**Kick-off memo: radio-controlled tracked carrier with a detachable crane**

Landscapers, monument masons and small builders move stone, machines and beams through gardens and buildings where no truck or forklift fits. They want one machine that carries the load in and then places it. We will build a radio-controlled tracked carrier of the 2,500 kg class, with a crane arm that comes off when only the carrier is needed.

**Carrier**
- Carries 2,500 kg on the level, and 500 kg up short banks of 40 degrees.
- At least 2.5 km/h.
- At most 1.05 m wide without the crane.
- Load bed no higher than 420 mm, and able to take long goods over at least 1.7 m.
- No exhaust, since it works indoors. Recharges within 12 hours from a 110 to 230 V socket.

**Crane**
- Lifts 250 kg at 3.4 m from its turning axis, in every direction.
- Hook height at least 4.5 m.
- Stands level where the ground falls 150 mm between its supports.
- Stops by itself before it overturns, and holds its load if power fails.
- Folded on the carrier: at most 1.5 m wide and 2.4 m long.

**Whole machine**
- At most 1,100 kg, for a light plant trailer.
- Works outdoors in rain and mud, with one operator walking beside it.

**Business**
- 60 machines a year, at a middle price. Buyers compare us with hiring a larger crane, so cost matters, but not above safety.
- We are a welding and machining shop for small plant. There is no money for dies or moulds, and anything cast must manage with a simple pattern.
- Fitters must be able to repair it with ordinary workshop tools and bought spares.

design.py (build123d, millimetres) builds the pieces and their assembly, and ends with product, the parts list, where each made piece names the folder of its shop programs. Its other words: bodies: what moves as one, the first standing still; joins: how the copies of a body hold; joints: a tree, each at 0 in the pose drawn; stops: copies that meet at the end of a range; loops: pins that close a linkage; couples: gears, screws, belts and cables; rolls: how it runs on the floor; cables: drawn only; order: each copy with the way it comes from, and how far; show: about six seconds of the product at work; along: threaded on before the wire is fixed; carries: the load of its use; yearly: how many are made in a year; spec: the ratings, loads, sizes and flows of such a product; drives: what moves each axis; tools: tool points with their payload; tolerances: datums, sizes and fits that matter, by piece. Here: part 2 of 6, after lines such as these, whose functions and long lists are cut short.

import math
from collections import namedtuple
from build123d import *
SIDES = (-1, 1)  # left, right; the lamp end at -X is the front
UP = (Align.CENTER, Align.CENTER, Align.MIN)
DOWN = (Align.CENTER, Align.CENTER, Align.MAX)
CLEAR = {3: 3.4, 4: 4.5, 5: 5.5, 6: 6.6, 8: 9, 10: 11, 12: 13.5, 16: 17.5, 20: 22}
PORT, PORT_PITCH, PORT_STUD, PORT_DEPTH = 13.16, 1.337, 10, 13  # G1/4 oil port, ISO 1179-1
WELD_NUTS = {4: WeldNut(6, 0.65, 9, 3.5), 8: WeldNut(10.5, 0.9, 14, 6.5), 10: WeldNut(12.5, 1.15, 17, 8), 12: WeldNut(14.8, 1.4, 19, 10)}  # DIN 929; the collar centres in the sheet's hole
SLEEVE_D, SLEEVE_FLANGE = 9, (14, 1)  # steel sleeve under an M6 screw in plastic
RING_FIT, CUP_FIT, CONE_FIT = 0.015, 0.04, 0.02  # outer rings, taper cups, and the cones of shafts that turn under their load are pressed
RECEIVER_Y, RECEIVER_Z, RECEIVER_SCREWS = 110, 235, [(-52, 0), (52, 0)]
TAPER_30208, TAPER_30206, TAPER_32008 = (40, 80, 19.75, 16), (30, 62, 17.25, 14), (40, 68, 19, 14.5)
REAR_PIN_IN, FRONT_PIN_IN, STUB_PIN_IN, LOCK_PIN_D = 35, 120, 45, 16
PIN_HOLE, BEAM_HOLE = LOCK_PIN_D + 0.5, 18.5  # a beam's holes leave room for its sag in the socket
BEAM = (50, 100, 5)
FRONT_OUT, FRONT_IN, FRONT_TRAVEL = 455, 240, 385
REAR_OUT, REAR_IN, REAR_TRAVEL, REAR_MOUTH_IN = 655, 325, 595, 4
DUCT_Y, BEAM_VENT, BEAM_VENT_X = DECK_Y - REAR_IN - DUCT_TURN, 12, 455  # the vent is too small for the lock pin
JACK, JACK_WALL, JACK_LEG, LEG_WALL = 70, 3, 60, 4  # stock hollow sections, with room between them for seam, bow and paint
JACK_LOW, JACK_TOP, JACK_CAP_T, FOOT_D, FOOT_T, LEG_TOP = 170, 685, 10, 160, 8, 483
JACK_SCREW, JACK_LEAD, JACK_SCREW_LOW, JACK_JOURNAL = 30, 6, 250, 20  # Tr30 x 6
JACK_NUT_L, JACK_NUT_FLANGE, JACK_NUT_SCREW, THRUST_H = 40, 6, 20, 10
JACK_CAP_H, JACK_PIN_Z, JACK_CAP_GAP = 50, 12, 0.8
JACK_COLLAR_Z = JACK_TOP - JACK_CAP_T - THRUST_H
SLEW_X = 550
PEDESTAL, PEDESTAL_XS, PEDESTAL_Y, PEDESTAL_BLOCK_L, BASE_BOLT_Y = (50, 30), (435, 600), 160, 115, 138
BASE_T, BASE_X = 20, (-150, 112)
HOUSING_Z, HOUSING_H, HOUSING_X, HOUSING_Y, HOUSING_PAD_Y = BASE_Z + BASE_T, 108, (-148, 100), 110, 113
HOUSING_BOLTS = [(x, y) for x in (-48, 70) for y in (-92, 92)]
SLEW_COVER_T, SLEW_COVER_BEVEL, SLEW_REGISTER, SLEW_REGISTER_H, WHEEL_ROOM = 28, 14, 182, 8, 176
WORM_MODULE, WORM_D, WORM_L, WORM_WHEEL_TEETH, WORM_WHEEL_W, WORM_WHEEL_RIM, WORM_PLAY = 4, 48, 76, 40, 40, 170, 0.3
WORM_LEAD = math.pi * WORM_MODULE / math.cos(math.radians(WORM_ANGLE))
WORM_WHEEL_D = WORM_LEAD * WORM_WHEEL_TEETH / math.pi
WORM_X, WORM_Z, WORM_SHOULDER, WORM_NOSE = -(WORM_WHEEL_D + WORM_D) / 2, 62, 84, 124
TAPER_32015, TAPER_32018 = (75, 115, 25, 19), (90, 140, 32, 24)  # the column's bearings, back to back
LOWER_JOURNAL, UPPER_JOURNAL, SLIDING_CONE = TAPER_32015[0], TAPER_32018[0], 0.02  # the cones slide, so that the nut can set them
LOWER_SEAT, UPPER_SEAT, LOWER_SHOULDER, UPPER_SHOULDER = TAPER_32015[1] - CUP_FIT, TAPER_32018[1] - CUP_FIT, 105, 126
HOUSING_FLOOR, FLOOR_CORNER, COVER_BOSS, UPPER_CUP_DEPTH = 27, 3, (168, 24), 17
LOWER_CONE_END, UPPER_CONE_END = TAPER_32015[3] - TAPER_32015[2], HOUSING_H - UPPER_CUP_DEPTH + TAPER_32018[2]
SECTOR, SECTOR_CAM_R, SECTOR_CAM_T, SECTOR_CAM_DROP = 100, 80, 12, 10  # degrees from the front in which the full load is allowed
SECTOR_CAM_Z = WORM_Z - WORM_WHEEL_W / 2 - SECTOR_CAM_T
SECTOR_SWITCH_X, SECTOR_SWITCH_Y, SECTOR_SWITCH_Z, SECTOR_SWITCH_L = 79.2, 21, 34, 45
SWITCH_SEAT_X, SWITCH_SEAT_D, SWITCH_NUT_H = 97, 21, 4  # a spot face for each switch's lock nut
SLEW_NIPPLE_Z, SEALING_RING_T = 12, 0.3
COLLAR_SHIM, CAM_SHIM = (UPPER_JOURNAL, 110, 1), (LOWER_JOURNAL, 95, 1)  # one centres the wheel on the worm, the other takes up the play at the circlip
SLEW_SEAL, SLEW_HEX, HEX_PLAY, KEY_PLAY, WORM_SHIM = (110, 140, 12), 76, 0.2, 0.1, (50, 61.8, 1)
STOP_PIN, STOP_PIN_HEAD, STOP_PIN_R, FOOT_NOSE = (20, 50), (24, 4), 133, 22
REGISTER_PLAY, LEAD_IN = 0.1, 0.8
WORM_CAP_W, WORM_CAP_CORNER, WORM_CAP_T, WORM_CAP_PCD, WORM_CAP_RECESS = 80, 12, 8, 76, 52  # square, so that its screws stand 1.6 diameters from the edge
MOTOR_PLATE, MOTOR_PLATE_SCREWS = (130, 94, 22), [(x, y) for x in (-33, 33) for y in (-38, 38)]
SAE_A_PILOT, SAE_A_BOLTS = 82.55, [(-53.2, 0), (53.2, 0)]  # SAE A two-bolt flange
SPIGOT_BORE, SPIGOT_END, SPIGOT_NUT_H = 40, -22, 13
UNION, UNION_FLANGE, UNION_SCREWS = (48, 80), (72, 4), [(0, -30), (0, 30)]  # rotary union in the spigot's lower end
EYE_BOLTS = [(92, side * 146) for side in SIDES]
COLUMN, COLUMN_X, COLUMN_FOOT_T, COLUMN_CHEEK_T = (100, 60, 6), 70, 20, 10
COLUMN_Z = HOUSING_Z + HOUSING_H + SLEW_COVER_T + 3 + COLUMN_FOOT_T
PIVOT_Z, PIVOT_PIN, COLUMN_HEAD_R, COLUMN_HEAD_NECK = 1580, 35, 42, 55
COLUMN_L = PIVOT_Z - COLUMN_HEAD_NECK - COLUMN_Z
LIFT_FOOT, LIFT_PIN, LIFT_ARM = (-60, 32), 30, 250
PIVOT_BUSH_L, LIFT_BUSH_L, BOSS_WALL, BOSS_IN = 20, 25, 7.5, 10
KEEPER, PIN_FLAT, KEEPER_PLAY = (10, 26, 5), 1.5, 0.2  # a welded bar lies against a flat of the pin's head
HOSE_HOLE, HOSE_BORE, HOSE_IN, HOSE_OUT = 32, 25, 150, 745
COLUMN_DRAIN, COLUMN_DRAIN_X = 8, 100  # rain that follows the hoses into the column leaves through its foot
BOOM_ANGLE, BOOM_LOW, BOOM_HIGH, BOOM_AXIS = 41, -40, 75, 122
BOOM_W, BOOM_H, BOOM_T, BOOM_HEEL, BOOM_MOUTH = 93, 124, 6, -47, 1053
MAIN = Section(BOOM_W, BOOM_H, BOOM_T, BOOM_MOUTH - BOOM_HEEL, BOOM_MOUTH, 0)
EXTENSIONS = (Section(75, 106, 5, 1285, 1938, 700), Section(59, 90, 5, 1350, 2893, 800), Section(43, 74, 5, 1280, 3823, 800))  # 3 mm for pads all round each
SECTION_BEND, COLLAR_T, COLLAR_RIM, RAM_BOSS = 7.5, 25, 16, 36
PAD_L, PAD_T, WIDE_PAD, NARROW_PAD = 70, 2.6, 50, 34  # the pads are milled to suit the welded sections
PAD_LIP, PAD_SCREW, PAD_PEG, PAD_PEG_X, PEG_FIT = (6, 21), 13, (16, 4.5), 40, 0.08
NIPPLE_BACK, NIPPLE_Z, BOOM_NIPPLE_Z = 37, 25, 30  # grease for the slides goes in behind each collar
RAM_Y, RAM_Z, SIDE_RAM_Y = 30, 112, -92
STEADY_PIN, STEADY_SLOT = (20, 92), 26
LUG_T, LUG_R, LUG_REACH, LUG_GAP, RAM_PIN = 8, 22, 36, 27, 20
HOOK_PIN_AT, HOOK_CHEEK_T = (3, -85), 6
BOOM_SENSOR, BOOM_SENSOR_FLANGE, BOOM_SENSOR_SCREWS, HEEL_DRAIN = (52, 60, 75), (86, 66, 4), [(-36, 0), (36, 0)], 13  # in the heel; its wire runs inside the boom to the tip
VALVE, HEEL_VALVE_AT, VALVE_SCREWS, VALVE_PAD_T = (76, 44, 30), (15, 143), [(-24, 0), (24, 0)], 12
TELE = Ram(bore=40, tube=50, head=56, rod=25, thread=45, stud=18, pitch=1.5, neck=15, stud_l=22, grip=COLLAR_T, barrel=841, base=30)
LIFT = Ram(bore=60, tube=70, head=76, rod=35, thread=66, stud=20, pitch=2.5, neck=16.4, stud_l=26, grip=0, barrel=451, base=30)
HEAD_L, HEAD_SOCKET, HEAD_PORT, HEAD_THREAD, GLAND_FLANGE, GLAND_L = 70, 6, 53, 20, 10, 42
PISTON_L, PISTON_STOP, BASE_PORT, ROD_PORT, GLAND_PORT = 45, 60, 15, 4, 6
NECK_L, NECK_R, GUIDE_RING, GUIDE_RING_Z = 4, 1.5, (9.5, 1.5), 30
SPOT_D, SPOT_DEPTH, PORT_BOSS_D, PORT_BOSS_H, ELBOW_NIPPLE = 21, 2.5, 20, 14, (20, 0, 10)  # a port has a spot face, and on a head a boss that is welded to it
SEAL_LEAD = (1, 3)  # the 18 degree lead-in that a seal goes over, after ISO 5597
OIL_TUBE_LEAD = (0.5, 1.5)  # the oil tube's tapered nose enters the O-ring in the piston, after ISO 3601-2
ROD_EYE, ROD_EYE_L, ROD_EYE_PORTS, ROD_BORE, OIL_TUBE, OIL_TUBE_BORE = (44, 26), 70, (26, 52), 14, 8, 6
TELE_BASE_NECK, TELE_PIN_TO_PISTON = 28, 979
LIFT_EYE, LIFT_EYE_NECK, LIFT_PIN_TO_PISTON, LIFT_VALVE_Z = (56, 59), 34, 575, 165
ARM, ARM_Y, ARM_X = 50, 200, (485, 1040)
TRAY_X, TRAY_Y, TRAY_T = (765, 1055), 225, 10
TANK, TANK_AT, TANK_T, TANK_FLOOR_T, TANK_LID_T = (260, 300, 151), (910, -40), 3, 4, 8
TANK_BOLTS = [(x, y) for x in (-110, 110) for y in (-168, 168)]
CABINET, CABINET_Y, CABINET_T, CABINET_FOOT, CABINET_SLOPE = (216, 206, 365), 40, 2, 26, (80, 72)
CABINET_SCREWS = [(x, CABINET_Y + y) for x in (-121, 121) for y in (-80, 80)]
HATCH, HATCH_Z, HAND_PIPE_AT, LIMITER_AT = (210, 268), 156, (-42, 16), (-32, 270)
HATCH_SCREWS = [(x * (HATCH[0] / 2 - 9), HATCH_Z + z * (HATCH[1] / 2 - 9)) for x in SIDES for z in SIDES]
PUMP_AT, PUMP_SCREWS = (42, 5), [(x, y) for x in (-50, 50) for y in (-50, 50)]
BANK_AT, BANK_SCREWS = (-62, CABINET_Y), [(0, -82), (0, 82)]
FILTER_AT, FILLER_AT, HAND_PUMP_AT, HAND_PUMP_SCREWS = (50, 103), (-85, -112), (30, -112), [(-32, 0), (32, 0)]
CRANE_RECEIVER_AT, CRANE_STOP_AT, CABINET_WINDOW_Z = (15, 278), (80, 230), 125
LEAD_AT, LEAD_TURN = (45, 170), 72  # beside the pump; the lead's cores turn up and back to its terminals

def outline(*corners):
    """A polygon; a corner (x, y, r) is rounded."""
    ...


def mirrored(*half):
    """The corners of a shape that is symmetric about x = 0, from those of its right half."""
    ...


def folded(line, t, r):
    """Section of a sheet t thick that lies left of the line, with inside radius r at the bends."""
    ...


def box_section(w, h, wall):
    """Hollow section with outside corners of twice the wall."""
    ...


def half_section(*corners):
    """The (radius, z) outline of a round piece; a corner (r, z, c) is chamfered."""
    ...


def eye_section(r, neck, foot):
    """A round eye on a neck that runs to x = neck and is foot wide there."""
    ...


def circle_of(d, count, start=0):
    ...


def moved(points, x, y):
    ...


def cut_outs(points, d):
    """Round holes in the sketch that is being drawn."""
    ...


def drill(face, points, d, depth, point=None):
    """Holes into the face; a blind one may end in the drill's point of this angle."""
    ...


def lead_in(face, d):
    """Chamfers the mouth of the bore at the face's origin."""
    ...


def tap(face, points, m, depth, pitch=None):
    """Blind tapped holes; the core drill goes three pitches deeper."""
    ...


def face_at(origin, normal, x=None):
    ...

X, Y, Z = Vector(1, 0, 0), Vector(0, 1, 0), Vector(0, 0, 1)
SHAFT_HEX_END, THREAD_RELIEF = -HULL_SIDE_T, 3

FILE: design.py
def make_pedestal_bar():
    with BuildPart() as bar:
        Box(PEDESTAL[0], 2 * PEDESTAL_Y, PEDESTAL[1], align=UP)
        drill(Plane.XY.offset(PEDESTAL[1]), [(0, side * BASE_BOLT_Y) for side in SIDES], 20, PEDESTAL[1])
    return bar.part


def make_pedestal_block():
    with BuildPart() as block:
        with Locations((0, PEDESTAL_Y - BASE_BOLT_Y - PEDESTAL_BLOCK_L / 2, 0)):
            Box(PEDESTAL[0], PEDESTAL_BLOCK_L, PEDESTAL[1], align=UP)
        drill(Plane.XY.offset(PEDESTAL[1]), [(0, 0)], 20, PEDESTAL[1])
    return block.part


def make_unit_arm():
    length = ARM_X[1] - ARM_X[0]
    with BuildPart() as arm:
        extrude(Plane.YZ * box_section(ARM, ARM, 4), amount=length + ARM)
        split(bisect_by=face_at((length - ARM / 2, 0, 0), (-1, 0, 1), Y))
    return arm.part


def make_unit_tray():
    with BuildPart() as tray:
        with BuildSketch():
            RectangleRounded(TRAY_X[1] - TRAY_X[0], 2 * TRAY_Y, 8)
            RectangleRounded(160, 280, 20, mode=Mode.SUBTRACT)
            cut_outs(moved(TANK_BOLTS, 0, TANK_AT[1]), 8)
        extrude(amount=TRAY_T)
    return tray.part


# Outriggers

def beam(length, holes):
    """A beam from the jack's face along +X."""
    with BuildPart() as tube:
        extrude(Plane.YZ * box_section(*BEAM), amount=length)
        drill(face_at((0, -BEAM[0] / 2, 0), -Y), [(x, 0) for x in holes], BEAM_HOLE, BEAM[0])
    return tube.part


def make_front_beam():
    out = FRONT_OUT + FRONT_PIN_IN
    return beam(FRONT_OUT + FRONT_IN, (out - FRONT_TRAVEL - 30, out - FRONT_TRAVEL, out))


def make_rear_beam():
    out = REAR_OUT + REAR_PIN_IN
    with BuildPart() as tube:
        add(beam(REAR_OUT + REAR_IN, (out - REAR_TRAVEL, out)))
        drill(face_at((BEAM_VENT_X, -BEAM[0] / 2, 0), -Y), [(0, 0)], BEAM_VENT, BEAM[0])
    return tube.part


def make_jack_tube():
    with BuildPart() as tube:
        extrude(box_section(JACK, JACK, JACK_WALL), amount=JACK_TOP - JACK_CAP_T - JACK_LOW)
    return tube.part


def make_jack_cap():
    with BuildPart() as cap:
        with BuildSketch():
            RectangleRounded(JACK, JACK, 2 * JACK_WALL)
            cut_outs([(0, 0)], JACK_JOURNAL + 0.4)
        extrude(amount=JACK_CAP_T)
    return cap.part


def make_jack_leg():
    length = LEG_TOP - FOOT_T
    with BuildPart() as leg:
        extrude(box_section(JACK_LEG, JACK_LEG, LEG_WALL), amount=length)
        with Locations(*[face_at((side * JACK_LEG / 2, 0, length - JACK_NUT_SCREW), side * X) for side in SIDES]):
            CounterSinkHole(CLEAR[4] / 2, 4.6, depth=LEG_WALL + 1, counter_sink_angle=90)
        drill(face_at((JACK_LEG / 2, 0, 12), X), [(0, 0)], 4, LEG_WALL + 1)  # drain
    return leg.part


def make_jack_foot():
    with BuildPart() as foot:
        Cylinder(FOOT_D / 2, FOOT_T, align=UP)
    return foot.part


def make_jack_screw():
    r, journal, collar = JACK_SCREW / 2, JACK_JOURNAL / 2, JACK_COLLAR_Z - JACK_SCREW_LOW
    top = JACK_TOP + 2 * JACK_PIN_Z - JACK_SCREW_LOW
    with BuildPart() as screw:
        revolve(half_section((0, 0), (r, 0, 3), (r, collar - 22), (11, collar - 22), (11, collar - 10), (17.5, collar - 10), (17.5, collar, 0.5),
                             (journal, collar), (journal, top, 1), (0, top)))
        tap(face_at((0, 0, 0), -Z), [(0, 0)], 10, 20)
        drill(face_at((journal, 0, top - JACK_PIN_Z), X), [(0, 0)], 6, JACK_JOURNAL)
    return screw.part


JACK_NUT_D, JACK_GUIDE_D = JACK_LEG - 2 * LEG_WALL - 1, JACK - 2 * JACK_WALL - 2  # the nut's flange guides the leg in the tube


def make_jack_nut():
    r = JACK_SCREW / 2
    with BuildPart() as nut:
        revolve(half_section((r, -JACK_NUT_L), (JACK_NUT_D / 2, -JACK_NUT_L, 1), (JACK_NUT_D / 2, 0), (JACK_GUIDE_D / 2, 0),
                             (JACK_GUIDE_D / 2, JACK_NUT_FLANGE, 1), (r, JACK_NUT_FLANGE)))
        for side in SIDES:
            drill(face_at((side * JACK_NUT_D / 2, 0, -JACK_NUT_SCREW), side * X), [(0, 0)], 4, JACK_NUT_D / 2 - r + 1)
    return nut.part


def make_jack_drive_cap():
    bore, depth, body = JACK_JOURNAL / 2 + 0.05, 2 * JACK_PIN_Z + 1, 32
    with BuildPart() as cap:
        revolve(half_section((bore, 0, 0.5), (14, 0, 0.5), (14, body, 2), (10.5, body), (10.5, JACK_CAP_H, 1), (0, JACK_CAP_H), (0, depth), (bore, depth)))
        with BuildSketch(Plane.XY.offset(body)):
            Circle(14)
            RegularPolygon(19 / 2, 6, major_radius=False, mode=Mode.SUBTRACT)  # for a 19 mm crank socket
        extrude(amount=JACK_CAP_H, mode=Mode.SUBTRACT)
        drill(face_at((14, 0, JACK_PIN_Z - JACK_CAP_GAP), X), [(0, 0)], 6, 28)
    return cap.part


# Slew unit

BASE_BOLTS = [(x - SLEW_X, side * BASE_BOLT_Y) for x in PEDESTAL_XS for side in SIDES]


def make_base_plate():
    with BuildPart() as plate:
        with BuildSketch():
            with Locations((sum(BASE_X) / 2, 0)):
                RectangleRounded(BASE_X[1] - BASE_X[0], 2 * PEDESTAL_Y + 10, 15)
            cut_outs([(0, 0)], TAPER_32015[1] + 3)
            cut_outs(BASE_BOLTS, CLEAR[20])
            cut_outs(HOUSING_BOLTS, 16)
            cut_outs(EYE_BOLTS, 10)
        extrude(amount=BASE_T)
    return plate.part


def housing_outline():
    front, rear = HOUSING_X
    half = [(rear, HOUSING_Y, 18), (-44, HOUSING_Y, 10), (-52, HOUSING_PAD_Y + 3.5, 6), (front - 1, HOUSING_PAD_Y + 3.5, 6)]
    return outline(*half, *[(x, -y, r) for x, y, r in reversed(half)])


def housing_blank(stock=0):
    """The casting's outside, parted at the worm's axis with 1.5 degrees of draft."""
    with BuildPart() as blank:
        parting = Plane.XY.offset(WORM_Z) * housing_outline()
        extrude(parting, amount=HOUSING_H + stock - WORM_Z, taper=1.5)
        extrude(parting, amount=WORM_Z + stock, dir=-Z, taper=1.5)
    return blank.part


WORM_TUNNEL, SEAT_CORE, WORM_SEAT_Y = 66, 56, WORM_SHOULDER - 2


def worm_tunnel(length):
    """The cored tunnel; it narrows where the bearing seats are bored."""
    half = [(WORM_TUNNEL / 2, WORM_SEAT_Y), (SEAT_CORE / 2, WORM_SEAT_Y + 12), (SEAT_CORE / 2, length / 2), (0, length / 2)]
    with BuildPart() as tunnel:
        revolve(half_section(*half, *[(r, -z) for r, z in reversed(half)]))
    return face_at((WORM_X, 0, WORM_Z), Y) * tunnel.part


def mesh_window():
    """The cored opening between the worm's tunnel and the wheel's room."""
    with BuildSketch() as window:
        with Locations((WORM_X, 0)):
            Rectangle(40, 112, align=(Align.MIN, Align.CENTER))
    return Plane.XY.offset(WORM_Z) * window.sketch


def make_slew_housing():
    top, near, far = Plane.XY.offset(HOUSING_H), face_at((WORM_X, -HOUSING_PAD_Y, WORM_Z), -Y), face_at((WORM_X, HOUSING_PAD_Y, WORM_Z), Y)
    with BuildPart() as housing:
        add(housing_blank())
        Box(400, 2 * HOUSING_PAD_Y, 400, mode=Mode.INTERSECT)
        wall, under = WHEEL_ROOM / 2, face_at((0, 0, 0), -Z)
        revolve(half_section((0, HOUSING_FLOOR), (wall, HOUSING_FLOOR, FLOOR_CORNER), (wall, HOUSING_H), (0, HOUSING_H)), mode=Mode.SUBTRACT)
        drill(under, [(0, 0)], LOWER_SHOULDER, HOUSING_FLOOR)
        drill(under, [(0, 0)], LOWER_SEAT, TAPER_32015[3])
        back, switches = face_at((HOUSING_X[1], 0, SECTOR_SWITCH_Z), X), [(side * SECTOR_SWITCH_Y, 0) for side in SIDES]
        drill(back, switches, SWITCH_SEAT_D, HOUSING_X[1] - SWITCH_SEAT_X)
        drill(back, switches, 8, HOUSING_X[1] - SECTOR_CAM_R)
        drill(top, [(0, 0)], SLEW_REGISTER, SLEW_REGISTER_H + 1)
        drill(top, HOUSING_BOLTS, CLEAR[16], HOUSING_H)
        add(worm_tunnel(2 * HOUSING_PAD_Y), mode=Mode.SUBTRACT)
        extrude(mesh_window(), amount=WORM_TUNNEL / 2, both=True, mode=Mode.SUBTRACT)
        drill(near, [(0, 0)], TAPER_30206[1], HOUSING_PAD_Y - WORM_SEAT_Y)
        drill(far, [(0, 0)], TAPER_32008[1], HOUSING_PAD_Y - WORM_SEAT_Y)
        for face, d in ((top, SLEW_REGISTER), (under, LOWER_SEAT), (near, TAPER_30206[1]), (far, TAPER_32008[1])):
            lead_in(face, d)
        tap(near, circle_of(WORM_CAP_PCD, 4, 45), 8, 15)
        tap(far, MOTOR_PLATE_SCREWS, 8, 15)
    return housing.part


def make_slew_cover():
    front, rear = HOUSING_X
    with BuildPart() as cover:
        with BuildSketch():
            with Locations(((front + rear) / 2, 0)):
                RectangleRounded(rear - front - 2, 2 * HOUSING_Y - 2, 16)
        extrude(amount=SLEW_COVER_T)
        split(bisect_by=face_at((front + 1 + SLEW_COVER_BEVEL, 0, SLEW_COVER_T), (1, 0, -1), Y))
        Cylinder((SLEW_REGISTER - REGISTER_PLAY) / 2, SLEW_REGISTER_H, align=DOWN)
        Cylinder(COVER_BOSS[0] / 2, COVER_BOSS[1], align=DOWN)
        top = Plane.XY.offset(SLEW_COVER_T)
        drill(top, [(0, 0)], UPPER_SHOULDER, SLEW_COVER_T + COVER_BOSS[1])
        drill(top, [(0, 0)], UPPER_SEAT, SLEW_COVER_T + UPPER_CUP_DEPTH)
        lead_in(top, UPPER_SEAT)
        drill(face_at((rear - 1, 0, SLEW_NIPPLE_Z), X), [(0, 0)], 8, rear - UPPER_SEAT / 2)  # grease goes in under the seal, and down through both bearings
        drill(top, HOUSING_BOLTS, CLEAR[16], SLEW_COVER_T)
        drill(top, HOUSING_BOLTS, 26, 14)
        drill(top, [(-STOP_PIN_R, 0)], STOP_PIN[0], SLEW_COVER_T)
        drill(face_at((-STOP_PIN_R, 0, 0), -Z), [(0, 0)], STOP_PIN_HEAD[0] + 0.5, STOP_PIN_HEAD[1] + 0.2)
    return cover.part


def make_slew_stop_pin():
    """Pressed in from below; its head is caught between cover and housing."""
    r, (d, h) = STOP_PIN[0] / 2 + 0.02, STOP_PIN_HEAD
    with BuildPart() as stop:
        revolve(half_section((0, -h), (d / 2, -h, 0.5), (d / 2, 0), (r, 0), (r, STOP_PIN[1] - h, 1.5), (0, STOP_PIN[1] - h)))
    return stop.part


def make_sector_cam():
    """Both switches see its rim within the sector; the one that loses it tells which way the boom has left."""
    rim = SECTOR + round(math.degrees(math.asin(SECTOR_SWITCH_Y / SECTOR_CAM_R)))
    with BuildPart() as cam:
        with BuildSketch():
            Circle(SECTOR_CAM_R)
            flank = Vector(2 * SECTOR_CAM_R, 0).rotate(Axis.Z, rim)
            Polygon((0, 0), (flank.X, flank.Y), (-2 * SECTOR_CAM_R, 0), (flank.X, -flank.Y), align=None, mode=Mode.SUBTRACT)
            Circle(SECTOR_CAM_R - SECTOR_CAM_DROP)
            RegularPolygon(SLEW_HEX / 2 + HEX_PLAY, 6, major_radius=False, mode=Mode.SUBTRACT)
        extrude(amount=SECTOR_CAM_T)
    return cam.part


WORM_TIP, WORM_ROOT = WORM_D / 2 + WORM_MODULE, WORM_D / 2 - 1.25 * WORM_MODULE
WORM_GAP = WORM_LEAD / 2 + WORM_PLAY - 2.5 * WORM_MODULE * math.tan(math.radians(20))  # the groove's floor
WORM_END, WORM_BORE, MOTOR_KEY = -WORM_SHOULDER - 16, 48, (8, 7, 32)
WORM_SEATS, WORM_KEYWAY = (TAPER_30206[0] + CONE_FIT, TAPER_32008[0] + CONE_FIT), (15.8, 37)


def worm_blank():
    shank, (near, far), bore = WORM_ROOT - 0.5, (seat / 2 for seat in WORM_SEATS), 12.52
    with BuildPart() as blank:
        revolve(Rot(0, 0, 90) * half_section((0, WORM_END), (near, WORM_END, 1), (near, -WORM_SHOULDER), (shank, -WORM_SHOULDER), (shank, -WORM_L / 2), (WORM_TIP, -WORM_L / 2),
                                             (WORM_TIP, WORM_L / 2), (shank, WORM_L / 2), (shank, WORM_SHOULDER - 14), (24, WORM_SHOULDER - 14), (24, WORM_SHOULDER),
                                             (far, WORM_SHOULDER), (far, WORM_NOSE, 1), (bore, WORM_NOSE, 0.5), (bore, WORM_NOSE - WORM_BORE), (0, WORM_NOSE - WORM_BORE)))
    return blank.part


def make_worm():
    flank = WORM_GAP / 2 + (WORM_TIP + 0.5 - WORM_ROOT) * math.tan(math.radians(20))
    with BuildPart() as turn:
        with BuildLine():
            Helix(WORM_LEAD, WORM_LEAD, WORM_D / 2)
        with BuildSketch(Plane.XZ):
            Polygon((WORM_ROOT, -WORM_GAP / 2), (WORM_TIP + 0.5, -flank), (WORM_TIP + 0.5, flank), (WORM_ROOT, WORM_GAP / 2), align=None)
        sweep(is_frenet=True)
    with BuildPart() as worm:
        add(worm_blank())
        for k in range(-4, 4):
            add(Pos(0, 0, k * WORM_LEAD) * turn.part, mode=Mode.SUBTRACT)
        with Locations((WORM_KEYWAY[0] / 2, 0, WORM_NOSE)):
            Box(WORM_KEYWAY[0], MOTOR_KEY[0] + KEY_PLAY, WORM_KEYWAY[1], align=DOWN, mode=Mode.SUBTRACT)  # keyway DIN 6885 for the motor's 25 mm shaft
    return worm.part


def wheel_gap(z):
    """Section of a tooth gap at the height z over the worm's axis: what the thread sweeps as the wheel rolls on it, with clearance at the root."""
    r, root = WORM_WHEEL_D / 2, -WORM_X - math.sqrt((WORM_TIP + WORM_MODULE / 4) ** 2 - z ** 2)

    def swept(radius, side, turn):
        out = -WORM_X - radius * math.cos(turn)
        half = WORM_LEAD / 4 - (math.hypot(out, z) - WORM_D / 2) * math.tan(math.radians(20))
        return math.degrees(turn - (radius * math.sin(turn) + WORM_LEAD * math.atan2(z, out) / (2 * math.pi) - side * half) / r)

    def flank(side):
        for radius in (root + (WORM_WHEEL_RIM / 2 + 0.5 - root) * (k / 7) ** 1.5 for k in range(8)):
            reach = math.acos(root / radius)
            yield Vector(-radius, 0).rotate(Axis.Z, -side * max(side * swept(radius, side, reach * k / 50) for k in range(-50, 51)))

    with BuildSketch() as gap:
        with BuildLine():
            one, other = [Spline(*flank(side)) for side in SIDES]
            Line(one @ 0, other @ 0)
            Line(one @ 1, other @ 1)
        make_face()
    return Plane.XY.offset(z) * gap.sketch


def make_worm_wheel():
    """Throated, so that its teeth wrap the worm and bear along lines."""
    half = WORM_WHEEL_W / 2
    with BuildPart() as gap:
        loft([wheel_gap((half + 0.5) * k / 3) for k in range(-3, 4)])
    with BuildPart() as wheel:
        Cylinder(WORM_WHEEL_RIM / 2, WORM_WHEEL_W)
        Torus(-WORM_X, WORM_D / 2 - WORM_MODULE, mode=Mode.SUBTRACT)
        with PolarLocations(0, WORM_WHEEL_TEETH, 180 / WORM_WHEEL_TEETH):
            add(gap.part, mode=Mode.SUBTRACT)
        hexagon(SLEW_HEX + HEX_PLAY, -half, WORM_WHEEL_W, Mode.SUBTRACT)
    return wheel.part


WORM_CAP_PILOT = TAPER_30206[1] - 0.06, HOUSING_PAD_Y - WORM_SHOULDER - TAPER_30206[2] - WORM_SHIM[2]


def make_worm_cap():
    d, depth = WORM_CAP_PILOT
    with BuildPart() as cap:
        with BuildSketch():
            RectangleRounded(WORM_CAP_W, WORM_CAP_W, WORM_CAP_CORNER)
        extrude(amount=WORM_CAP_T)
        Cylinder(d / 2, depth, align=DOWN)
        chamfer(cap.edges().sort_by(Axis.Z)[0], LEAD_IN)
        drill(face_at((0, 0, -depth), -Z), [(0, 0)], WORM_CAP_RECESS, depth - 2)
        drill(Plane.XY.offset(WORM_CAP_T), circle_of(WORM_CAP_PCD, 4, 45), CLEAR[8], WORM_CAP_T)
        drill(Plane.XY.offset(WORM_CAP_T), [(0, 0)], 8, WORM_CAP_T + 2)
    return cap.part


MOTOR_PLATE_PILOT = HOUSING_PAD_Y - WORM_SHOULDER - TAPER_32008[2]


def make_slew_motor_plate():
    w, h, t = MOTOR_PLATE
    with BuildPart() as plate:
        with BuildSketch():
            add(outline(*mirrored((42, -h / 2, 6), (w / 2, -14, 8), (w / 2, 14, 8), (42, h / 2, 6))))
        extrude(amount=t)
        Cylinder(TAPER_32008[1] / 2 - 0.03, MOTOR_PLATE_PILOT, align=DOWN)
        face = Plane.XY.offset(t)
        drill(face, [(0, 0)], 58, t + MOTOR_PLATE_PILOT)
        drill(face, [(0, 0)], SAE_A_PILOT + 0.05, 7)
        lead_in(face, SAE_A_PILOT + 0.05)
        drill(face, MOTOR_PLATE_SCREWS, CLEAR[8], t)
        drill(face, MOTOR_PLATE_SCREWS, 14, 9)
        drill(face, SAE_A_BOLTS, 12, t)
    return plate.part


# Column

CIRCLIPS = {20: (19, 1.2), 30: (28.6, 1.5), 35: (33, 1.5), 75: (72, 2.5)}  # DIN 471: groove, thickness
SLEW_HEX_Z, SPIGOT_BEVEL = (SECTOR_CAM_Z + 1, WORM_Z + WORM_WHEEL_W / 2), 12
SPIGOT_SEATS = LOWER_JOURNAL - SLIDING_CONE, UPPER_JOURNAL - SLIDING_CONE
SPIGOT_COLLAR_Z, SPIGOT_CLIP_TOP = UPPER_CONE_END + COLLAR_SHIM[2], SECTOR_CAM_Z - CAM_SHIM[2]


def spigot_blank():
    """Its collar stands on the upper cone and runs in the seal. A circlip holds wheel and cam under its shoulder, so that the nut bears on the bearings alone.
    The bevel at its top is filled by the weld to the column's foot."""
    (low, high), top, thread_ = (seat / 2 for seat in SPIGOT_SEATS), COLUMN_Z - HOUSING_Z, LOWER_JOURNAL / 2
    (start, shoulder), collar, relief = SLEW_HEX_Z, SLEW_SEAL[0] / 2, LOWER_CONE_END + THREAD_RELIEF
    groove, groove_low = CIRCLIPS[LOWER_JOURNAL][0] / 2, SPIGOT_CLIP_TOP - CIRCLIPS[LOWER_JOURNAL][1] - 0.1
    room, room_top = UNION[0] / 2 + 0.1, SPIGOT_END + UNION[1] + 2
    with BuildPart() as blank:
        revolve(half_section((room, SPIGOT_END, LEAD_IN), (thread_, SPIGOT_END, 1.2), (thread_, LOWER_CONE_END), (thread_ - 1.5, LOWER_CONE_END), (thread_ - 1.5, relief),
                             (low, relief, 0.5), (low, groove_low), (groove, groove_low), (groove, SPIGOT_CLIP_TOP), (low, SPIGOT_CLIP_TOP),
                             (low, start), (UPPER_JOURNAL / 2 - 1, start), (UPPER_JOURNAL / 2 - 1, shoulder), (high, shoulder + 3), (high, SPIGOT_COLLAR_Z),
                             (collar, SPIGOT_COLLAR_Z, 1.5), (collar, top - COLUMN_FOOT_T), (UPPER_JOURNAL / 2, top - COLUMN_FOOT_T), (UPPER_JOURNAL / 2, top, SPIGOT_BEVEL),
                             (SPIGOT_BORE / 2, top, 3), (SPIGOT_BORE / 2, room_top + 4), (room, room_top)))
    return blank.part


def make_column_spigot():
    start, shoulder = SLEW_HEX_Z
    with BuildPart() as spigot:
        add(spigot_blank())
        with BuildSketch(Plane.XY.offset(start)):
            Circle(UPPER_JOURNAL / 2)
            RegularPolygon(SLEW_HEX / 2, 6, major_radius=False, mode=Mode.SUBTRACT)  # takes the worm wheel and the sector cam
        extrude(amount=shoulder - start, mode=Mode.SUBTRACT)
        tap(face_at((0, 0, SPIGOT_END), -Z), UNION_SCREWS, 4, 8)
    return spigot.part


def make_column_foot():
    with BuildPart() as foot:
        with BuildSketch():
            nose, rear = STOP_PIN_R + 7, COLUMN_X + COLUMN[0] / 2  # the nose meets the stop pin
            half = [(nose, FOOT_NOSE, 3), (rear + 1, FOOT_NOSE, 9), (rear - 5, 43, 20), (rear - 12, 52, 10), (0, 66, 60), (LIFT_FOOT[0] - 42, 52, 12)]
            add(outline(*half, *[(x, -y, r) for x, y, r in reversed(half)]))
            cut_outs([(0, 0)], UPPER_JOURNAL + 0.4)
        extrude(amount=COLUMN_FOOT_T)
        drill(Plane.XY.offset(COLUMN_FOOT_T), [(COLUMN_DRAIN_X, 0)], COLUMN_DRAIN, COLUMN_FOOT_T)
    return foot.part


def make_column_tube():
    with BuildPart() as tube:
        extrude(box_section(*COLUMN), amount=COLUMN_L)
        drill(face_at((-COLUMN[0] / 2, 0, HOSE_IN), -X), [(0, 0)], HOSE_HOLE, COLUMN[2] + 1)
        drill(face_at((COLUMN[0] / 2, 0, HOSE_OUT), X), [(0, 0)], HOSE_HOLE, COLUMN[2] + 1)
    return tube.part


def make_column_cheek():
    x, z = LIFT_FOOT
    rear = COLUMN_X + COLUMN[0] / 2 - 14
    with BuildPart() as cheek:
        with BuildSketch():
            add(outline((x - 36, 0), (rear, 0), (rear, 130, 60), (COLUMN_X + 5, 250, 12), (COLUMN_X - 28, 250, 12), (-8, z + 29, 25), (x - 27, z + 29, 26)))
            cut_outs([LIFT_FOOT], LIFT_PIN)
        extrude(amount=COLUMN_CHEEK_T)
    return cheek.part


def make_column_head():
    with BuildPart() as head:
        with BuildSketch():
            add(eye_section(COLUMN_HEAD_R, COLUMN_HEAD_NECK, COLUMN[0]))
            cut_outs([(0, 0)], PIVOT_PIN + 4)
        extrude(amount=COLUMN[1] / 2, both=True)
    return head.part


def pin(d, grip):
    """Headed pin with a DIN 471 groove; the head bears at z = 0."""
    r, groove, width = d / 2 - 0.03, CIRCLIPS[d][0] / 2, CIRCLIPS[d][1] + 0.1
    with BuildPart() as shank:
        revolve(half_section((0, 4), (r + 6, 4, 1), (r + 6, 0), (r, 0), (r, -grip), (groove, -grip), (groove, -grip - width), (r, -grip - width),
                             (r, -grip - width - 4, 1), (0, -grip - width - 4)))
    return shank.part


def kept_pin(d, grip):
    """A pin with a flat on its head, at +X, for its keeper."""
    with BuildPart() as shank:
        add(pin(d, grip))
        with Locations((d / 2 + PIN_FLAT, 0, 0)):
            Box(d, 2 * d, d, align=(Align.MIN, Align.CENTER, Align.MIN), mode=Mode.SUBTRACT)
    return shank.part


def make_pin_keeper():
    with BuildPart() as keeper:
        Box(*KEEPER, align=(Align.MIN, Align.CENTER, Align.MIN))
    return keeper.part


PIVOT_GRIP, FOOT_GRIP = BOOM_W + 0.5, COLUMN[1] + 2 * COLUMN_CHEEK_T + 0.5
RAM_GRIP, HOOK_GRIP = LUG_GAP + 2 * LUG_T + 0.5, EXTENSIONS[2].w + 2 * HOOK_CHEEK_T + 0.5


def make_pivot_pin():
    return kept_pin(PIVOT_PIN, PIVOT_GRIP)


def make_lift_rod_pin():
    return kept_pin(LIFT_PIN, PIVOT_GRIP)


def make_lift_foot_pin():
    return kept_pin(LIFT_PIN, FOOT_GRIP)


def make_cylinder_pin():
    return pin(RAM_PIN, RAM_GRIP)


def make_hook_pin():
    return pin(RAM_PIN, HOOK_GRIP)



def make_boom_side():
    low, high = BOOM_AXIS - BOOM_H / 2, BOOM_AXIS + BOOM_H / 2
    with BuildPart() as side:
        with BuildSketch():
            add(outline((BOOM_HEEL, high), (BOOM_HEEL, low), (-42, -79, 42), (140, 43, 110), (LIFT_ARM, -50, 38), (391, low, 300), (BOOM_MOUTH, low), (BOOM_MOUTH, high)))
            cut_outs([(0, 0)], PIVOT_PIN + 2 * BOSS_WALL + 0.2)
            cut_outs([(LIFT_ARM, 0)], LIFT_PIN + 2 * BOSS_WALL + 0.2)
            cut_outs([(BOOM_MOUTH - NIPPLE_BACK, BOOM_AXIS + side_ * BOOM_NIPPLE_Z) for side_ in SIDES], 8)
        extrude(amount=BOOM_T)
    return side.part


def pin_boss(d):
    """Goes through a boom side from within, and is bored in line with its mate after welding."""
    bore, neck = d / 2, d / 2 + BOSS_WALL
    with BuildPart() as boss:
        revolve(half_section((bore, -BOSS_IN, 1), (neck + 5, -BOSS_IN, 1), (neck + 5, 0), (neck, 0), (neck, BOOM_T, 1), (bore, BOOM_T, 1)))
    return boss.part


def make_pivot_boss():
    return pin_boss(PIVOT_PIN)


def make_lift_rod_boss():
    return pin_boss(LIFT_PIN)


def make_boom_flange():
    with BuildPart() as flange:
        Box(BOOM_MOUTH - BOOM_HEEL, BOOM_W - 2 * BOOM_T, BOOM_T, align=(Align.MIN, Align.CENTER, Align.MIN))
    return flange.part

def make_heel_plate():
    w, h = BOOM_W / 2, BOOM_H / 2
    with BuildPart() as plate:
        with BuildSketch():
            add(outline((-w, -h), (w, -h), (w, h, 20), (RAM_Y + 28, RAM_Z - 30, 10), (RAM_Y + 28, RAM_Z + 29, 8), (RAM_Y - 28, RAM_Z + 29, 8), (-w, h, 20)))
            with Locations((0, -HEEL_DRAIN / 2)):  # for the boom's sensor, with a drain under it
                RectangleRounded(BOOM_SENSOR[0] + 2, BOOM_SENSOR[1] + 2 + HEEL_DRAIN, 8, mode=Mode.SUBTRACT)
        extrude(amount=COLLAR_T)
        tap(face_at((0, 0, 0), -Z), BOOM_SENSOR_SCREWS, 6, 9)
    return plate.part


def mouth(size, r):
    """Cuts a collar's window, whose top edge lies on the section, and taps the holes of its four pad screws. Two corners have the radius r."""
    w, top, low = size.w / 2 + 0.2, size.h / 2, -size.h / 2 - 0.4
    extrude(outline((-w, low, r), (w, low, 0.6), (w, top, r), (-w, top, 0.6)), amount=COLLAR_T, mode=Mode.SUBTRACT)
    y, z = (outside / 2 - size.wall + PAD_SCREW for outside in size[:2])
    tap(Plane.XY.offset(COLLAR_T), [(0, -z), (0, z), (-y, 0), (y, 0)], 6, 12)


def make_boom_collar():
    with BuildPart() as collar:
        with BuildSketch():
            RectangleRounded(BOOM_W + 2 * COLLAR_RIM, BOOM_H + 2 * COLLAR_RIM, 12)
        extrude(amount=COLLAR_T)
        mouth(MAIN, 0.6)
    return collar.part


def make_first_collar():
    tube = EXTENSIONS[0]
    w, h = tube.w / 2 + COLLAR_RIM, tube.h / 2 + COLLAR_RIM
    with BuildPart() as collar:
        with BuildSketch():
            add(outline(*mirrored((w, -h, 14), (w, h - 12, 20), (RAM_Y + RAM_BOSS, RAM_Z - 22, 15), (RAM_Y + RAM_BOSS, RAM_Z + RAM_BOSS, 26))))
            cut_outs([(-RAM_Y, RAM_Z)], TELE.thread + 0.4)
        extrude(amount=COLLAR_T)
        mouth(tube, SECTION_BEND + tube.wall)
    return collar.part


def make_second_collar():
    tube = EXTENSIONS[1]
    w, h = tube.w / 2 + COLLAR_RIM, tube.h / 2 + COLLAR_RIM
    with BuildPart() as collar:
        with BuildSketch():
            add(outline((w, -h, 14), (w, h, 14), (-RAM_Y + 28, h + 14, 10), (-RAM_Y + 28, RAM_Z + 28, 8), (-RAM_Y - 28, RAM_Z + 28, 8), (-RAM_Y - 28, h - 10, 15),
                        (SIDE_RAM_Y - RAM_BOSS, 32, 24), (SIDE_RAM_Y - RAM_BOSS, -32, 24), (-w, -h, 20)))
            cut_outs([(SIDE_RAM_Y, 0)], TELE.thread + 0.4)
        extrude(amount=COLLAR_T)
        mouth(tube, SECTION_BEND + tube.wall)
    return collar.part


def make_tip_plate():
    tube = EXTENSIONS[2]
    w, h = tube.w / 2 + HOOK_CHEEK_T, tube.h / 2 + 4
    with BuildPart() as plate:
        with BuildSketch():
            add(outline((w, -h, 4), (w, h, 4), (-w, h, 20), (SIDE_RAM_Y - 28, 27, 8), (SIDE_RAM_Y - 28, -27, 8), (-w, -h, 20)))
            cut_outs([(0, 0)], 8)  # for the anchor of the sensor's wire
        extrude(amount=COLLAR_T)
    return plate.part


def extension(size, greased=True):
    """One of the two like halves of a boom section, from its rear end along +X: a web and a flange, with holes for the pegs of the rear pads."""
    w, h, t = size.w / 2, size.h / 2, size.wall
    with BuildPart() as half:
        extrude(Plane.YZ * folded([(-w, h - t), (-w, -h), (w, -h)], t, SECTION_BEND), amount=size.length, dir=X)
        web_ = face_at((0, -w, 0), -Y)
        drill(face_at((0, 0, -h), -Z), [(PAD_PEG_X, 0)], PAD_PEG[0], t)
        drill(web_, [(PAD_PEG_X, 0)], PAD_PEG[0], t)
        if greased:
            drill(web_, [(size.length - NIPPLE_BACK, NIPPLE_Z)], 8, t)
    return half.part


def make_first_extension():
    return extension(EXTENSIONS[0])


def make_second_extension():
    return extension(EXTENSIONS[1])


def make_third_extension():
    return extension(EXTENSIONS[2], greased=False)


def make_cylinder_lug():
    with BuildPart() as lug:
        with BuildSketch():
            add(eye_section(LUG_R, LUG_REACH, 2 * LUG_R))
            cut_outs([(0, 0)], RAM_PIN + 0.3)
        extrude(amount=LUG_T)
    return lug.part


def make_hook_cheek():
    x, z = HOOK_PIN_AT
    with BuildPart() as cheek:
        with BuildSketch():
            under_tip = -EXTENSIONS[2].h / 2 - 5
            add(outline((0, 22), (-75, 22, 8), (-75, -32, 20), (x - 20, z - 22, 19), (x + 22, z - 22, 19), (x + 22, under_tip, 3), (0, under_tip)))
            cut_outs([HOOK_PIN_AT], RAM_PIN + 0.3)
        extrude(amount=HOOK_CHEEK_T)
    return cheek.part


LIFTING_EYE_BACK, LIFTING_EYE_DROP, LIFTING_EYE_T = 65, 63, 12  # the hook swings clear of it under a steep boom


def make_lifting_eye():
    with BuildPart() as eye:
        with BuildSketch():
            add(eye_section(18, LIFTING_EYE_DROP, 50))
            cut_outs([(0, 0)], 17)
        extrude(amount=LIFTING_EYE_T)
    return eye.part


def rear_pad(w):
    """As wide as the tube's flat, so that it bears next to the webs. The peg is a push fit; the outer tube keeps it in."""
    with BuildPart() as pad:
        with BuildSketch():
            RectangleRounded(PAD_L, w, 3)
        extrude(amount=PAD_T)
        Cylinder((PAD_PEG[0] + PEG_FIT) / 2, PAD_PEG[1], align=DOWN)
        chamfer(pad.edges().sort_by(Axis.Z)[0], LEAD_IN)
    return pad.part


def mouth_pad(w):
    with BuildPart() as pad:
        extrude(outline((-PAD_L, 0), (0, 0), (0, -PAD_LIP[1]), (PAD_LIP[0], -PAD_LIP[1]), (PAD_LIP[0], PAD_T), (-PAD_L, PAD_T)), amount=w / 2, both=True)
        drill(face_at((PAD_LIP[0], -PAD_SCREW, 0), X), [(0, 0)], SLEEVE_D + 0.1, PAD_LIP[0])
    return pad.part


def make_wide_rear_pad():
    return rear_pad(WIDE_PAD)


def make_narrow_rear_pad():
    return rear_pad(NARROW_PAD)


def make_wide_mouth_pad():
    return mouth_pad(WIDE_PAD)


def make_narrow_mouth_pad():
    return mouth_pad(NARROW_PAD)


# Cylinders: Z runs from the head's front face towards the base

def head(ram):
    r = ram.bore / 2
    with BuildPart() as sleeve:
        revolve(half_section((ram.thread / 2, 0), (ram.head / 2, 0, 1), (ram.head / 2, HEAD_L + HEAD_SOCKET, 1), (ram.tube / 2 + 0.1, HEAD_L + HEAD_SOCKET),
                             (ram.tube / 2 + 0.1, HEAD_L), (r + SEAL_LEAD[0], HEAD_L), (r + SEAL_LEAD[0], HEAD_THREAD + 6),
                             (ram.thread / 2 + 0.2, HEAD_THREAD + 3), (ram.thread / 2 + 0.2, HEAD_THREAD), (ram.thread / 2, HEAD_THREAD)))
        port = face_at((ram.head / 2, 0, HEAD_PORT), X)
        drill(port, [(0, 0)], SPOT_D, SPOT_DEPTH)
        drill(port, [(0, 0)], 8, ram.head / 2)
    return sleeve.part


def barrel(ram):
    r, (flare, length) = ram.bore / 2, SEAL_LEAD
    with BuildPart() as tube:
        revolve(half_section((r + flare, 0), (ram.tube / 2, 0), (ram.tube / 2, ram.barrel), (r, ram.barrel), (r, length)))
    return tube.part


def bare_rod(ram, length):
    r, (taper, nose) = ram.rod / 2, SEAL_LEAD
    with BuildPart() as rod:
        revolve(half_section((0, -length), (r, -length), (r, -nose), (r - taper, 0), (0, 0)))
    return rod.part


def base(ram, ways=(X,)):
    with BuildPart() as plug:
        revolve(half_section((0, -HEAD_SOCKET), (ram.bore / 2 - 0.15, -HEAD_SOCKET, 1), (ram.bore / 2 - 0.15, 0), (ram.tube / 2, 0), (ram.tube / 2, ram.base, 1.5), (0, ram.base)))
        drill(face_at((0, 0, -HEAD_SOCKET), -Z), [(0, 0)], 8, HEAD_SOCKET + BASE_PORT, point=140)
        for way in ways:
            face = face_at(way * ram.tube / 2 + Z * BASE_PORT, way)
            drill(face, [(0, 0)], SPOT_D, SPOT_DEPTH)
            drill(face, [(0, 0)], PORT, SPOT_DEPTH + PORT_DEPTH)
            drill(face, [(0, 0)], 11.8, ram.tube / 2 + 1, point=118)
    return plug.part


WIPER_H, ROD_SEAL_Z, SEAL_GROOVE, O_RING_Z, O_RING_GROOVE = 5, 4, 6, 32, (4, 2.4)


def gland(ram):
    bore, seal, nose, front = ram.rod / 2 + 0.05, ram.rod / 2 + 4, ram.bore / 2 + 0.96, -ram.grip - GLAND_FLANGE
    groove, relief = nose + 0.04 - O_RING_GROOVE[1], ram.thread / 2 - 1.1
    neck = [*([(ram.thread / 2, -ram.grip), (ram.thread / 2, 0)] if ram.grip else []), (relief, 0), (relief, 3)]
    with BuildPart() as bush:
        revolve(half_section((seal, front), (ram.head / 2, front, 1), (ram.head / 2, -ram.grip), *neck, (ram.thread / 2, 3), (ram.thread / 2, HEAD_THREAD - 1, 1),
                             (nose, HEAD_THREAD - 1), (nose, O_RING_Z), (groove, O_RING_Z), (groove, O_RING_Z + O_RING_GROOVE[0]), (nose, O_RING_Z + O_RING_GROOVE[0]),
                             (nose, GLAND_L, 1), (bore + 4.5, GLAND_L), (bore + 4.5, PISTON_STOP), (bore + 2, PISTON_STOP), (bore + 2, GLAND_L - 12), (bore, GLAND_L - 12),
                             (bore, ROD_SEAL_Z + SEAL_GROOVE), (seal, ROD_SEAL_Z + SEAL_GROOVE), (seal, ROD_SEAL_Z), (bore, ROD_SEAL_Z),
                             (bore, front + WIPER_H), (seal, front + WIPER_H)))
        drill(face_at((0, 0, front), -Z), circle_of(ram.head - 12, 2), 5, 5, point=118)  # for a face spanner
        if ram is TELE:  # oil passes between the head's port and the rod while the piston rests on the gland
            drill(face_at((bore + 5, 0, HEAD_PORT - 2), X), [(0, 0)], GLAND_PORT, 2 * bore + 10)
    return bush.part


PISTON_SEAL_Z, TUBE_SEAL_Z = 20, 4 - TELE.stud_l


def piston_blank(ram):
    """A guide ring keeps the steel piston off the bore."""
    r, stud, seal, guide = ram.bore / 2 - 0.25, ram.stud / 2, ram.bore / 2 - 4, ram.bore / 2 - GUIDE_RING[1]
    seal_end, guide_end = PISTON_SEAL_Z + SEAL_GROOVE, GUIDE_RING_Z + GUIDE_RING[0] + 0.2
    with BuildPart() as disc:
        revolve(half_section((0, -ram.stud_l), (stud, -ram.stud_l, 1.3), (stud, 0), (r, 0, 1), (r, PISTON_SEAL_Z), (seal, PISTON_SEAL_Z), (seal, seal_end), (r, seal_end),
                             (r, GUIDE_RING_Z), (guide, GUIDE_RING_Z), (guide, guide_end), (r, guide_end), (r, PISTON_L, 1.5), (0, PISTON_L)))
        drill(Plane.XY.offset(PISTON_L), circle_of(ram.bore - 14, 2), 5, 5, point=118)  # for a face spanner
        if ram is TELE:
            drill(face_at((0, 0, -ram.stud_l), -Z), [(0, 0)], OIL_TUBE + 0.1, ram.stud_l + 10)
            with Locations((0, 0, TUBE_SEAL_Z)):
                Cylinder(OIL_TUBE / 2 + 1.2, 2.2, mode=Mode.SUBTRACT)  # for the O-ring on the oil tube
            drill(Plane.XY.offset(PISTON_L), [(0, 0)], 6, PISTON_L)
    return disc.part


def piston(ram):
    """The stud's neck is rounded at both ends."""
    r, out = ram.neck / 2, ram.stud
    with BuildPart() as disc:
        add(piston_blank(ram))
        revolve(Plane.XZ * outline((out, -NECK_L), (out, 0), (r, 0, NECK_R), (r, -NECK_L, NECK_R)), mode=Mode.SUBTRACT)
    return disc.part


def make_telescope_cylinder_head():
    return head(TELE)


def make_telescope_cylinder_barrel():
    return barrel(TELE)


def make_telescope_cylinder_base():
    return base(TELE)


def make_telescope_gland():
    return gland(TELE)


def make_telescope_piston():
    return piston(TELE)


def make_lift_cylinder_head():
    return head(LIFT)


def make_lift_cylinder_barrel():
    return barrel(LIFT)


def make_lift_cylinder_base():
    return base(LIFT, (X, Y))  # the second port takes the pressure transducer


def make_lift_gland():
    return gland(LIFT)


def make_lift_piston():
    return piston(LIFT)


TELE_ROD_L, LIFT_ROD_L, OIL_TUBE_SEAT = TELE_PIN_TO_PISTON - ROD_EYE_L, LIFT_PIN_TO_PISTON - LIFT_EYE_NECK, 36


def make_telescope_cylinder_rod():
    with BuildPart() as rod:
        add(bare_rod(TELE, TELE_ROD_L))
        drill(Plane.XY, [(0, 0)], ROD_BORE, TELE_ROD_L)
        tap(Plane.XY, [(0, 0)], TELE.stud, TELE.stud_l + 3, TELE.pitch)
        drill(face_at((TELE.rod / 2, 0, -TELE.stud_l - 6), X), [(0, 0)], ROD_PORT, TELE.rod / 2)  # oil to the ring side
    return rod.part


def make_oil_tube():
    length = TELE_PIN_TO_PISTON - OIL_TUBE_SEAT + 9.5
    r, bore, (taper, nose) = OIL_TUBE / 2, OIL_TUBE_BORE / 2, OIL_TUBE_LEAD
    with BuildPart() as tube:
        revolve(half_section((bore, 0), (r, 0), (r, length - nose), (r - taper, length), (bore, length)))
    return tube.part


def make_rod_eye():
    """The rod joins at +X; the port next to the pin feeds the oil tube, the other the rod's bore."""
    with BuildPart() as eye:
        with BuildSketch():
            add(eye_section(ROD_EYE[0] / 2, ROD_EYE_L, ROD_EYE[0]))
            cut_outs([(0, 0)], RAM_PIN + 0.05)
        extrude(amount=ROD_EYE[1] / 2, both=True)
        end = face_at((ROD_EYE_L, 0, 0), X)
        drill(end, [(0, 0)], 12, ROD_EYE_L - ROD_EYE_PORTS[1] + 4, point=118)
        drill(end, [(0, 0)], OIL_TUBE + 0.1, ROD_EYE_L - OIL_TUBE_SEAT, point=118)
        drill(end, [(0, 0)], 6, ROD_EYE_L - ROD_EYE_PORTS[0], point=118)
        ports = face_at((0, ROD_EYE[0] / 2, 0), Y)
        drill(ports, [(x, 0) for x in ROD_EYE_PORTS], PORT, PORT_DEPTH)
        drill(ports, [(x, 0) for x in ROD_EYE_PORTS], 11.8, ROD_EYE[0] / 2, point=118)
    return eye.part


def make_base_eye():
    with BuildPart() as eye:
        with BuildSketch():
            add(eye_section(20, TELE_BASE_NECK, 34))
            cut_outs([(0, 0)], RAM_PIN + 0.05)
        extrude(amount=ROD_EYE[1] / 2, both=True)
    return eye.part


def make_cylinder_steady():
    """Clamped by the first cylinder's gland; its fork takes the pin on the second cylinder's base, so that the first can't buckle."""
    reach = 2 * RAM_Y + 16
    with BuildPart() as steady:
        with BuildSketch():
            add(Rot(0, 0, 90) * eye_section(RAM_BOSS, reach, STEADY_SLOT + 28))
            cut_outs([(0, 0)], TELE.thread + 0.4)
            with Locations((0, reach)):
                SlotCenterToCenter(2 * (reach - 2 * RAM_Y), STEADY_SLOT, rotation=90, mode=Mode.SUBTRACT)
        extrude(amount=COLLAR_T)
    return steady.part


def make_steady_pin():
    with BuildPart() as bar:
        Cylinder(STEADY_PIN[0] / 2, STEADY_PIN[1], align=UP)
    return bar.part


def make_lift_cylinder_rod():
    with BuildPart() as rod:
        add(bare_rod(LIFT, LIFT_ROD_L))
        tap(Plane.XY, [(0, 0)], LIFT.stud, LIFT.stud_l + 3)
    return rod.part


def make_lift_eye():
    with BuildPart() as eye:
        with BuildSketch():
            add(eye_section(LIFT_EYE[0] / 2, LIFT_EYE_NECK, 36))
            cut_outs([(0, 0)], LIFT_PIN + 4)
        extrude(amount=LIFT_EYE[1] / 2, both=True)
    return eye.part


def valve_plate(back):
    """Takes a holding valve at its origin, and reaches so far back."""
    with BuildPart() as pad:
        with BuildSketch():
            with Locations((-back, 0)):
                RectangleRounded(back + VALVE[0] / 2, 24, 3, align=(Align.MIN, Align.CENTER))
            cut_outs(VALVE_SCREWS, 6)
        extrude(amount=VALVE_PAD_T)
    return pad.part


def make_valve_pad():
    return valve_plate(VALVE[0] / 2)


def make_valve_bracket():
    """Welded to the cylinder's solid base only, so that the honed barrel stays round."""
    return valve_plate(LIFT_VALVE_Z - LIFT_EYE_NECK - 2)


# Power unit, measured from the middle of the tank

def make_tank_floor():
    with BuildPart() as floor:
        with BuildSketch():
            RectangleRounded(TANK[0] + 12, TANK[1] + 62, 8)
            cut_outs(TANK_BOLTS, CLEAR[8])
        extrude(amount=TANK_FLOOR_T)
    return floor.part


def make_tank_wall():
    x, y = TANK[0] / 2, TANK[1] / 2
    with BuildPart() as wall:
        extrude(folded([(-x, y - TANK_T), (-x, -y), (x, -y)], TANK_T, 2 * TANK_T), amount=TANK[2])
    return wall.part


def make_tank_lid():
    with BuildPart() as lid:
        with BuildSketch():
            RectangleRounded(TANK[0] + 12, TANK[1] + 12, 8)
            cut_outs([PUMP_AT], 92)
            cut_outs([FILTER_AT, FILLER_AT], 24)
            cut_outs([HAND_PUMP_AT], 14)
            cut_outs(moved(PUMP_SCREWS, *PUMP_AT) + moved(BANK_SCREWS, *BANK_AT), 8)
            cut_outs(CABINET_SCREWS + moved(HAND_PUMP_SCREWS, *HAND_PUMP_AT), 6)
        extrude(amount=TANK_LID_T)
    return lid.part


def cabinet_profile():
    """The outside of the cabinet's front, roof and back."""
    x, h = CABINET[0] / 2, CABINET[2]
    return [(-x, 0), (-x, h), (-x + CABINET_SLOPE[0], h), (x, h - CABINET_SLOPE[1]), (x, 0)]


def make_cabinet_front():
    front, *roof, _ = cabinet_profile()
    with BuildPart() as sheet:
        line = [*reversed(roof), (front[0], CABINET_T), (front[0] - CABINET_FOOT, CABINET_T)]
        extrude(Plane.XZ * folded(line, CABINET_T, CABINET_T), amount=CABINET[1] / 2, both=True)
        face = face_at((front[0], 0, 0), -X, Y)
        with BuildSketch(face):
            with Locations((0, -CABINET_WINDOW_Z)):
                RectangleRounded(130, 50, 12)  # for the hoses
        extrude(amount=-CABINET_T, mode=Mode.SUBTRACT)
        y, z = CRANE_RECEIVER_AT
        drill(face, [(y, -z - dz) for dz, _ in RECEIVER_SCREWS], CLEAR[4], CABINET_T)
        drill(face, [(y, -z)], 16, CABINET_T)
        drill(face, [(LIMITER_AT[0], -LIMITER_AT[1] - dz) for dz, _ in RECEIVER_SCREWS], CLEAR[4], CABINET_T)
        drill(Plane.XY.offset(CABINET_T), moved(CABINET_SCREWS[:2], 0, -CABINET_Y), CLEAR[6], CABINET_T)
    return sheet.part


def make_cabinet_back():
    *_, (x, top), _ = cabinet_profile()
    with BuildPart() as sheet:
        extrude(Plane.XZ * folded([(x + CABINET_FOOT, CABINET_T), (x, CABINET_T), (x, top - 2)], CABINET_T, CABINET_T), amount=CABINET[1] / 2, both=True)
        face = face_at((x, 0, 0), X)
        drill(face, [CRANE_STOP_AT], 22.3, CABINET_T)
        drill(face, [LEAD_AT], 32.3, CABINET_T)
        with BuildSketch(face):
            with Locations((PUMP_AT[1] - CABINET_Y, 150)), GridLocations(0, 16, 1, 6):
                SlotOverall(100, 6)  # air for the pump motor
        extrude(amount=-CABINET_T, mode=Mode.SUBTRACT)
        drill(Plane.XY.offset(CABINET_T), moved(CABINET_SCREWS[2:], 0, -CABINET_Y), CLEAR[6], CABINET_T)
    return sheet.part


def make_hatch_frame():
    """Either side of the cabinet; filter, pump and the valves' overrides are reached through it."""
    with BuildPart() as side:
        with BuildSketch():
            add(outline(*[(x, z, 4) for x, z in cabinet_profile()]))
            with Locations((0, HATCH_Z)):
                RectangleRounded(HATCH[0] - 36, HATCH[1] - 20, 12, mode=Mode.SUBTRACT)
            with Locations((HAND_PIPE_AT[0], 0)):
                SlotCenterToCenter(2 * HAND_PIPE_AT[1], 12, rotation=90, mode=Mode.SUBTRACT)  # for the hand pump's pipe
            cut_outs(HATCH_SCREWS, WELD_NUTS[4].hole)
        extrude(amount=CABINET_T)
    return side.part
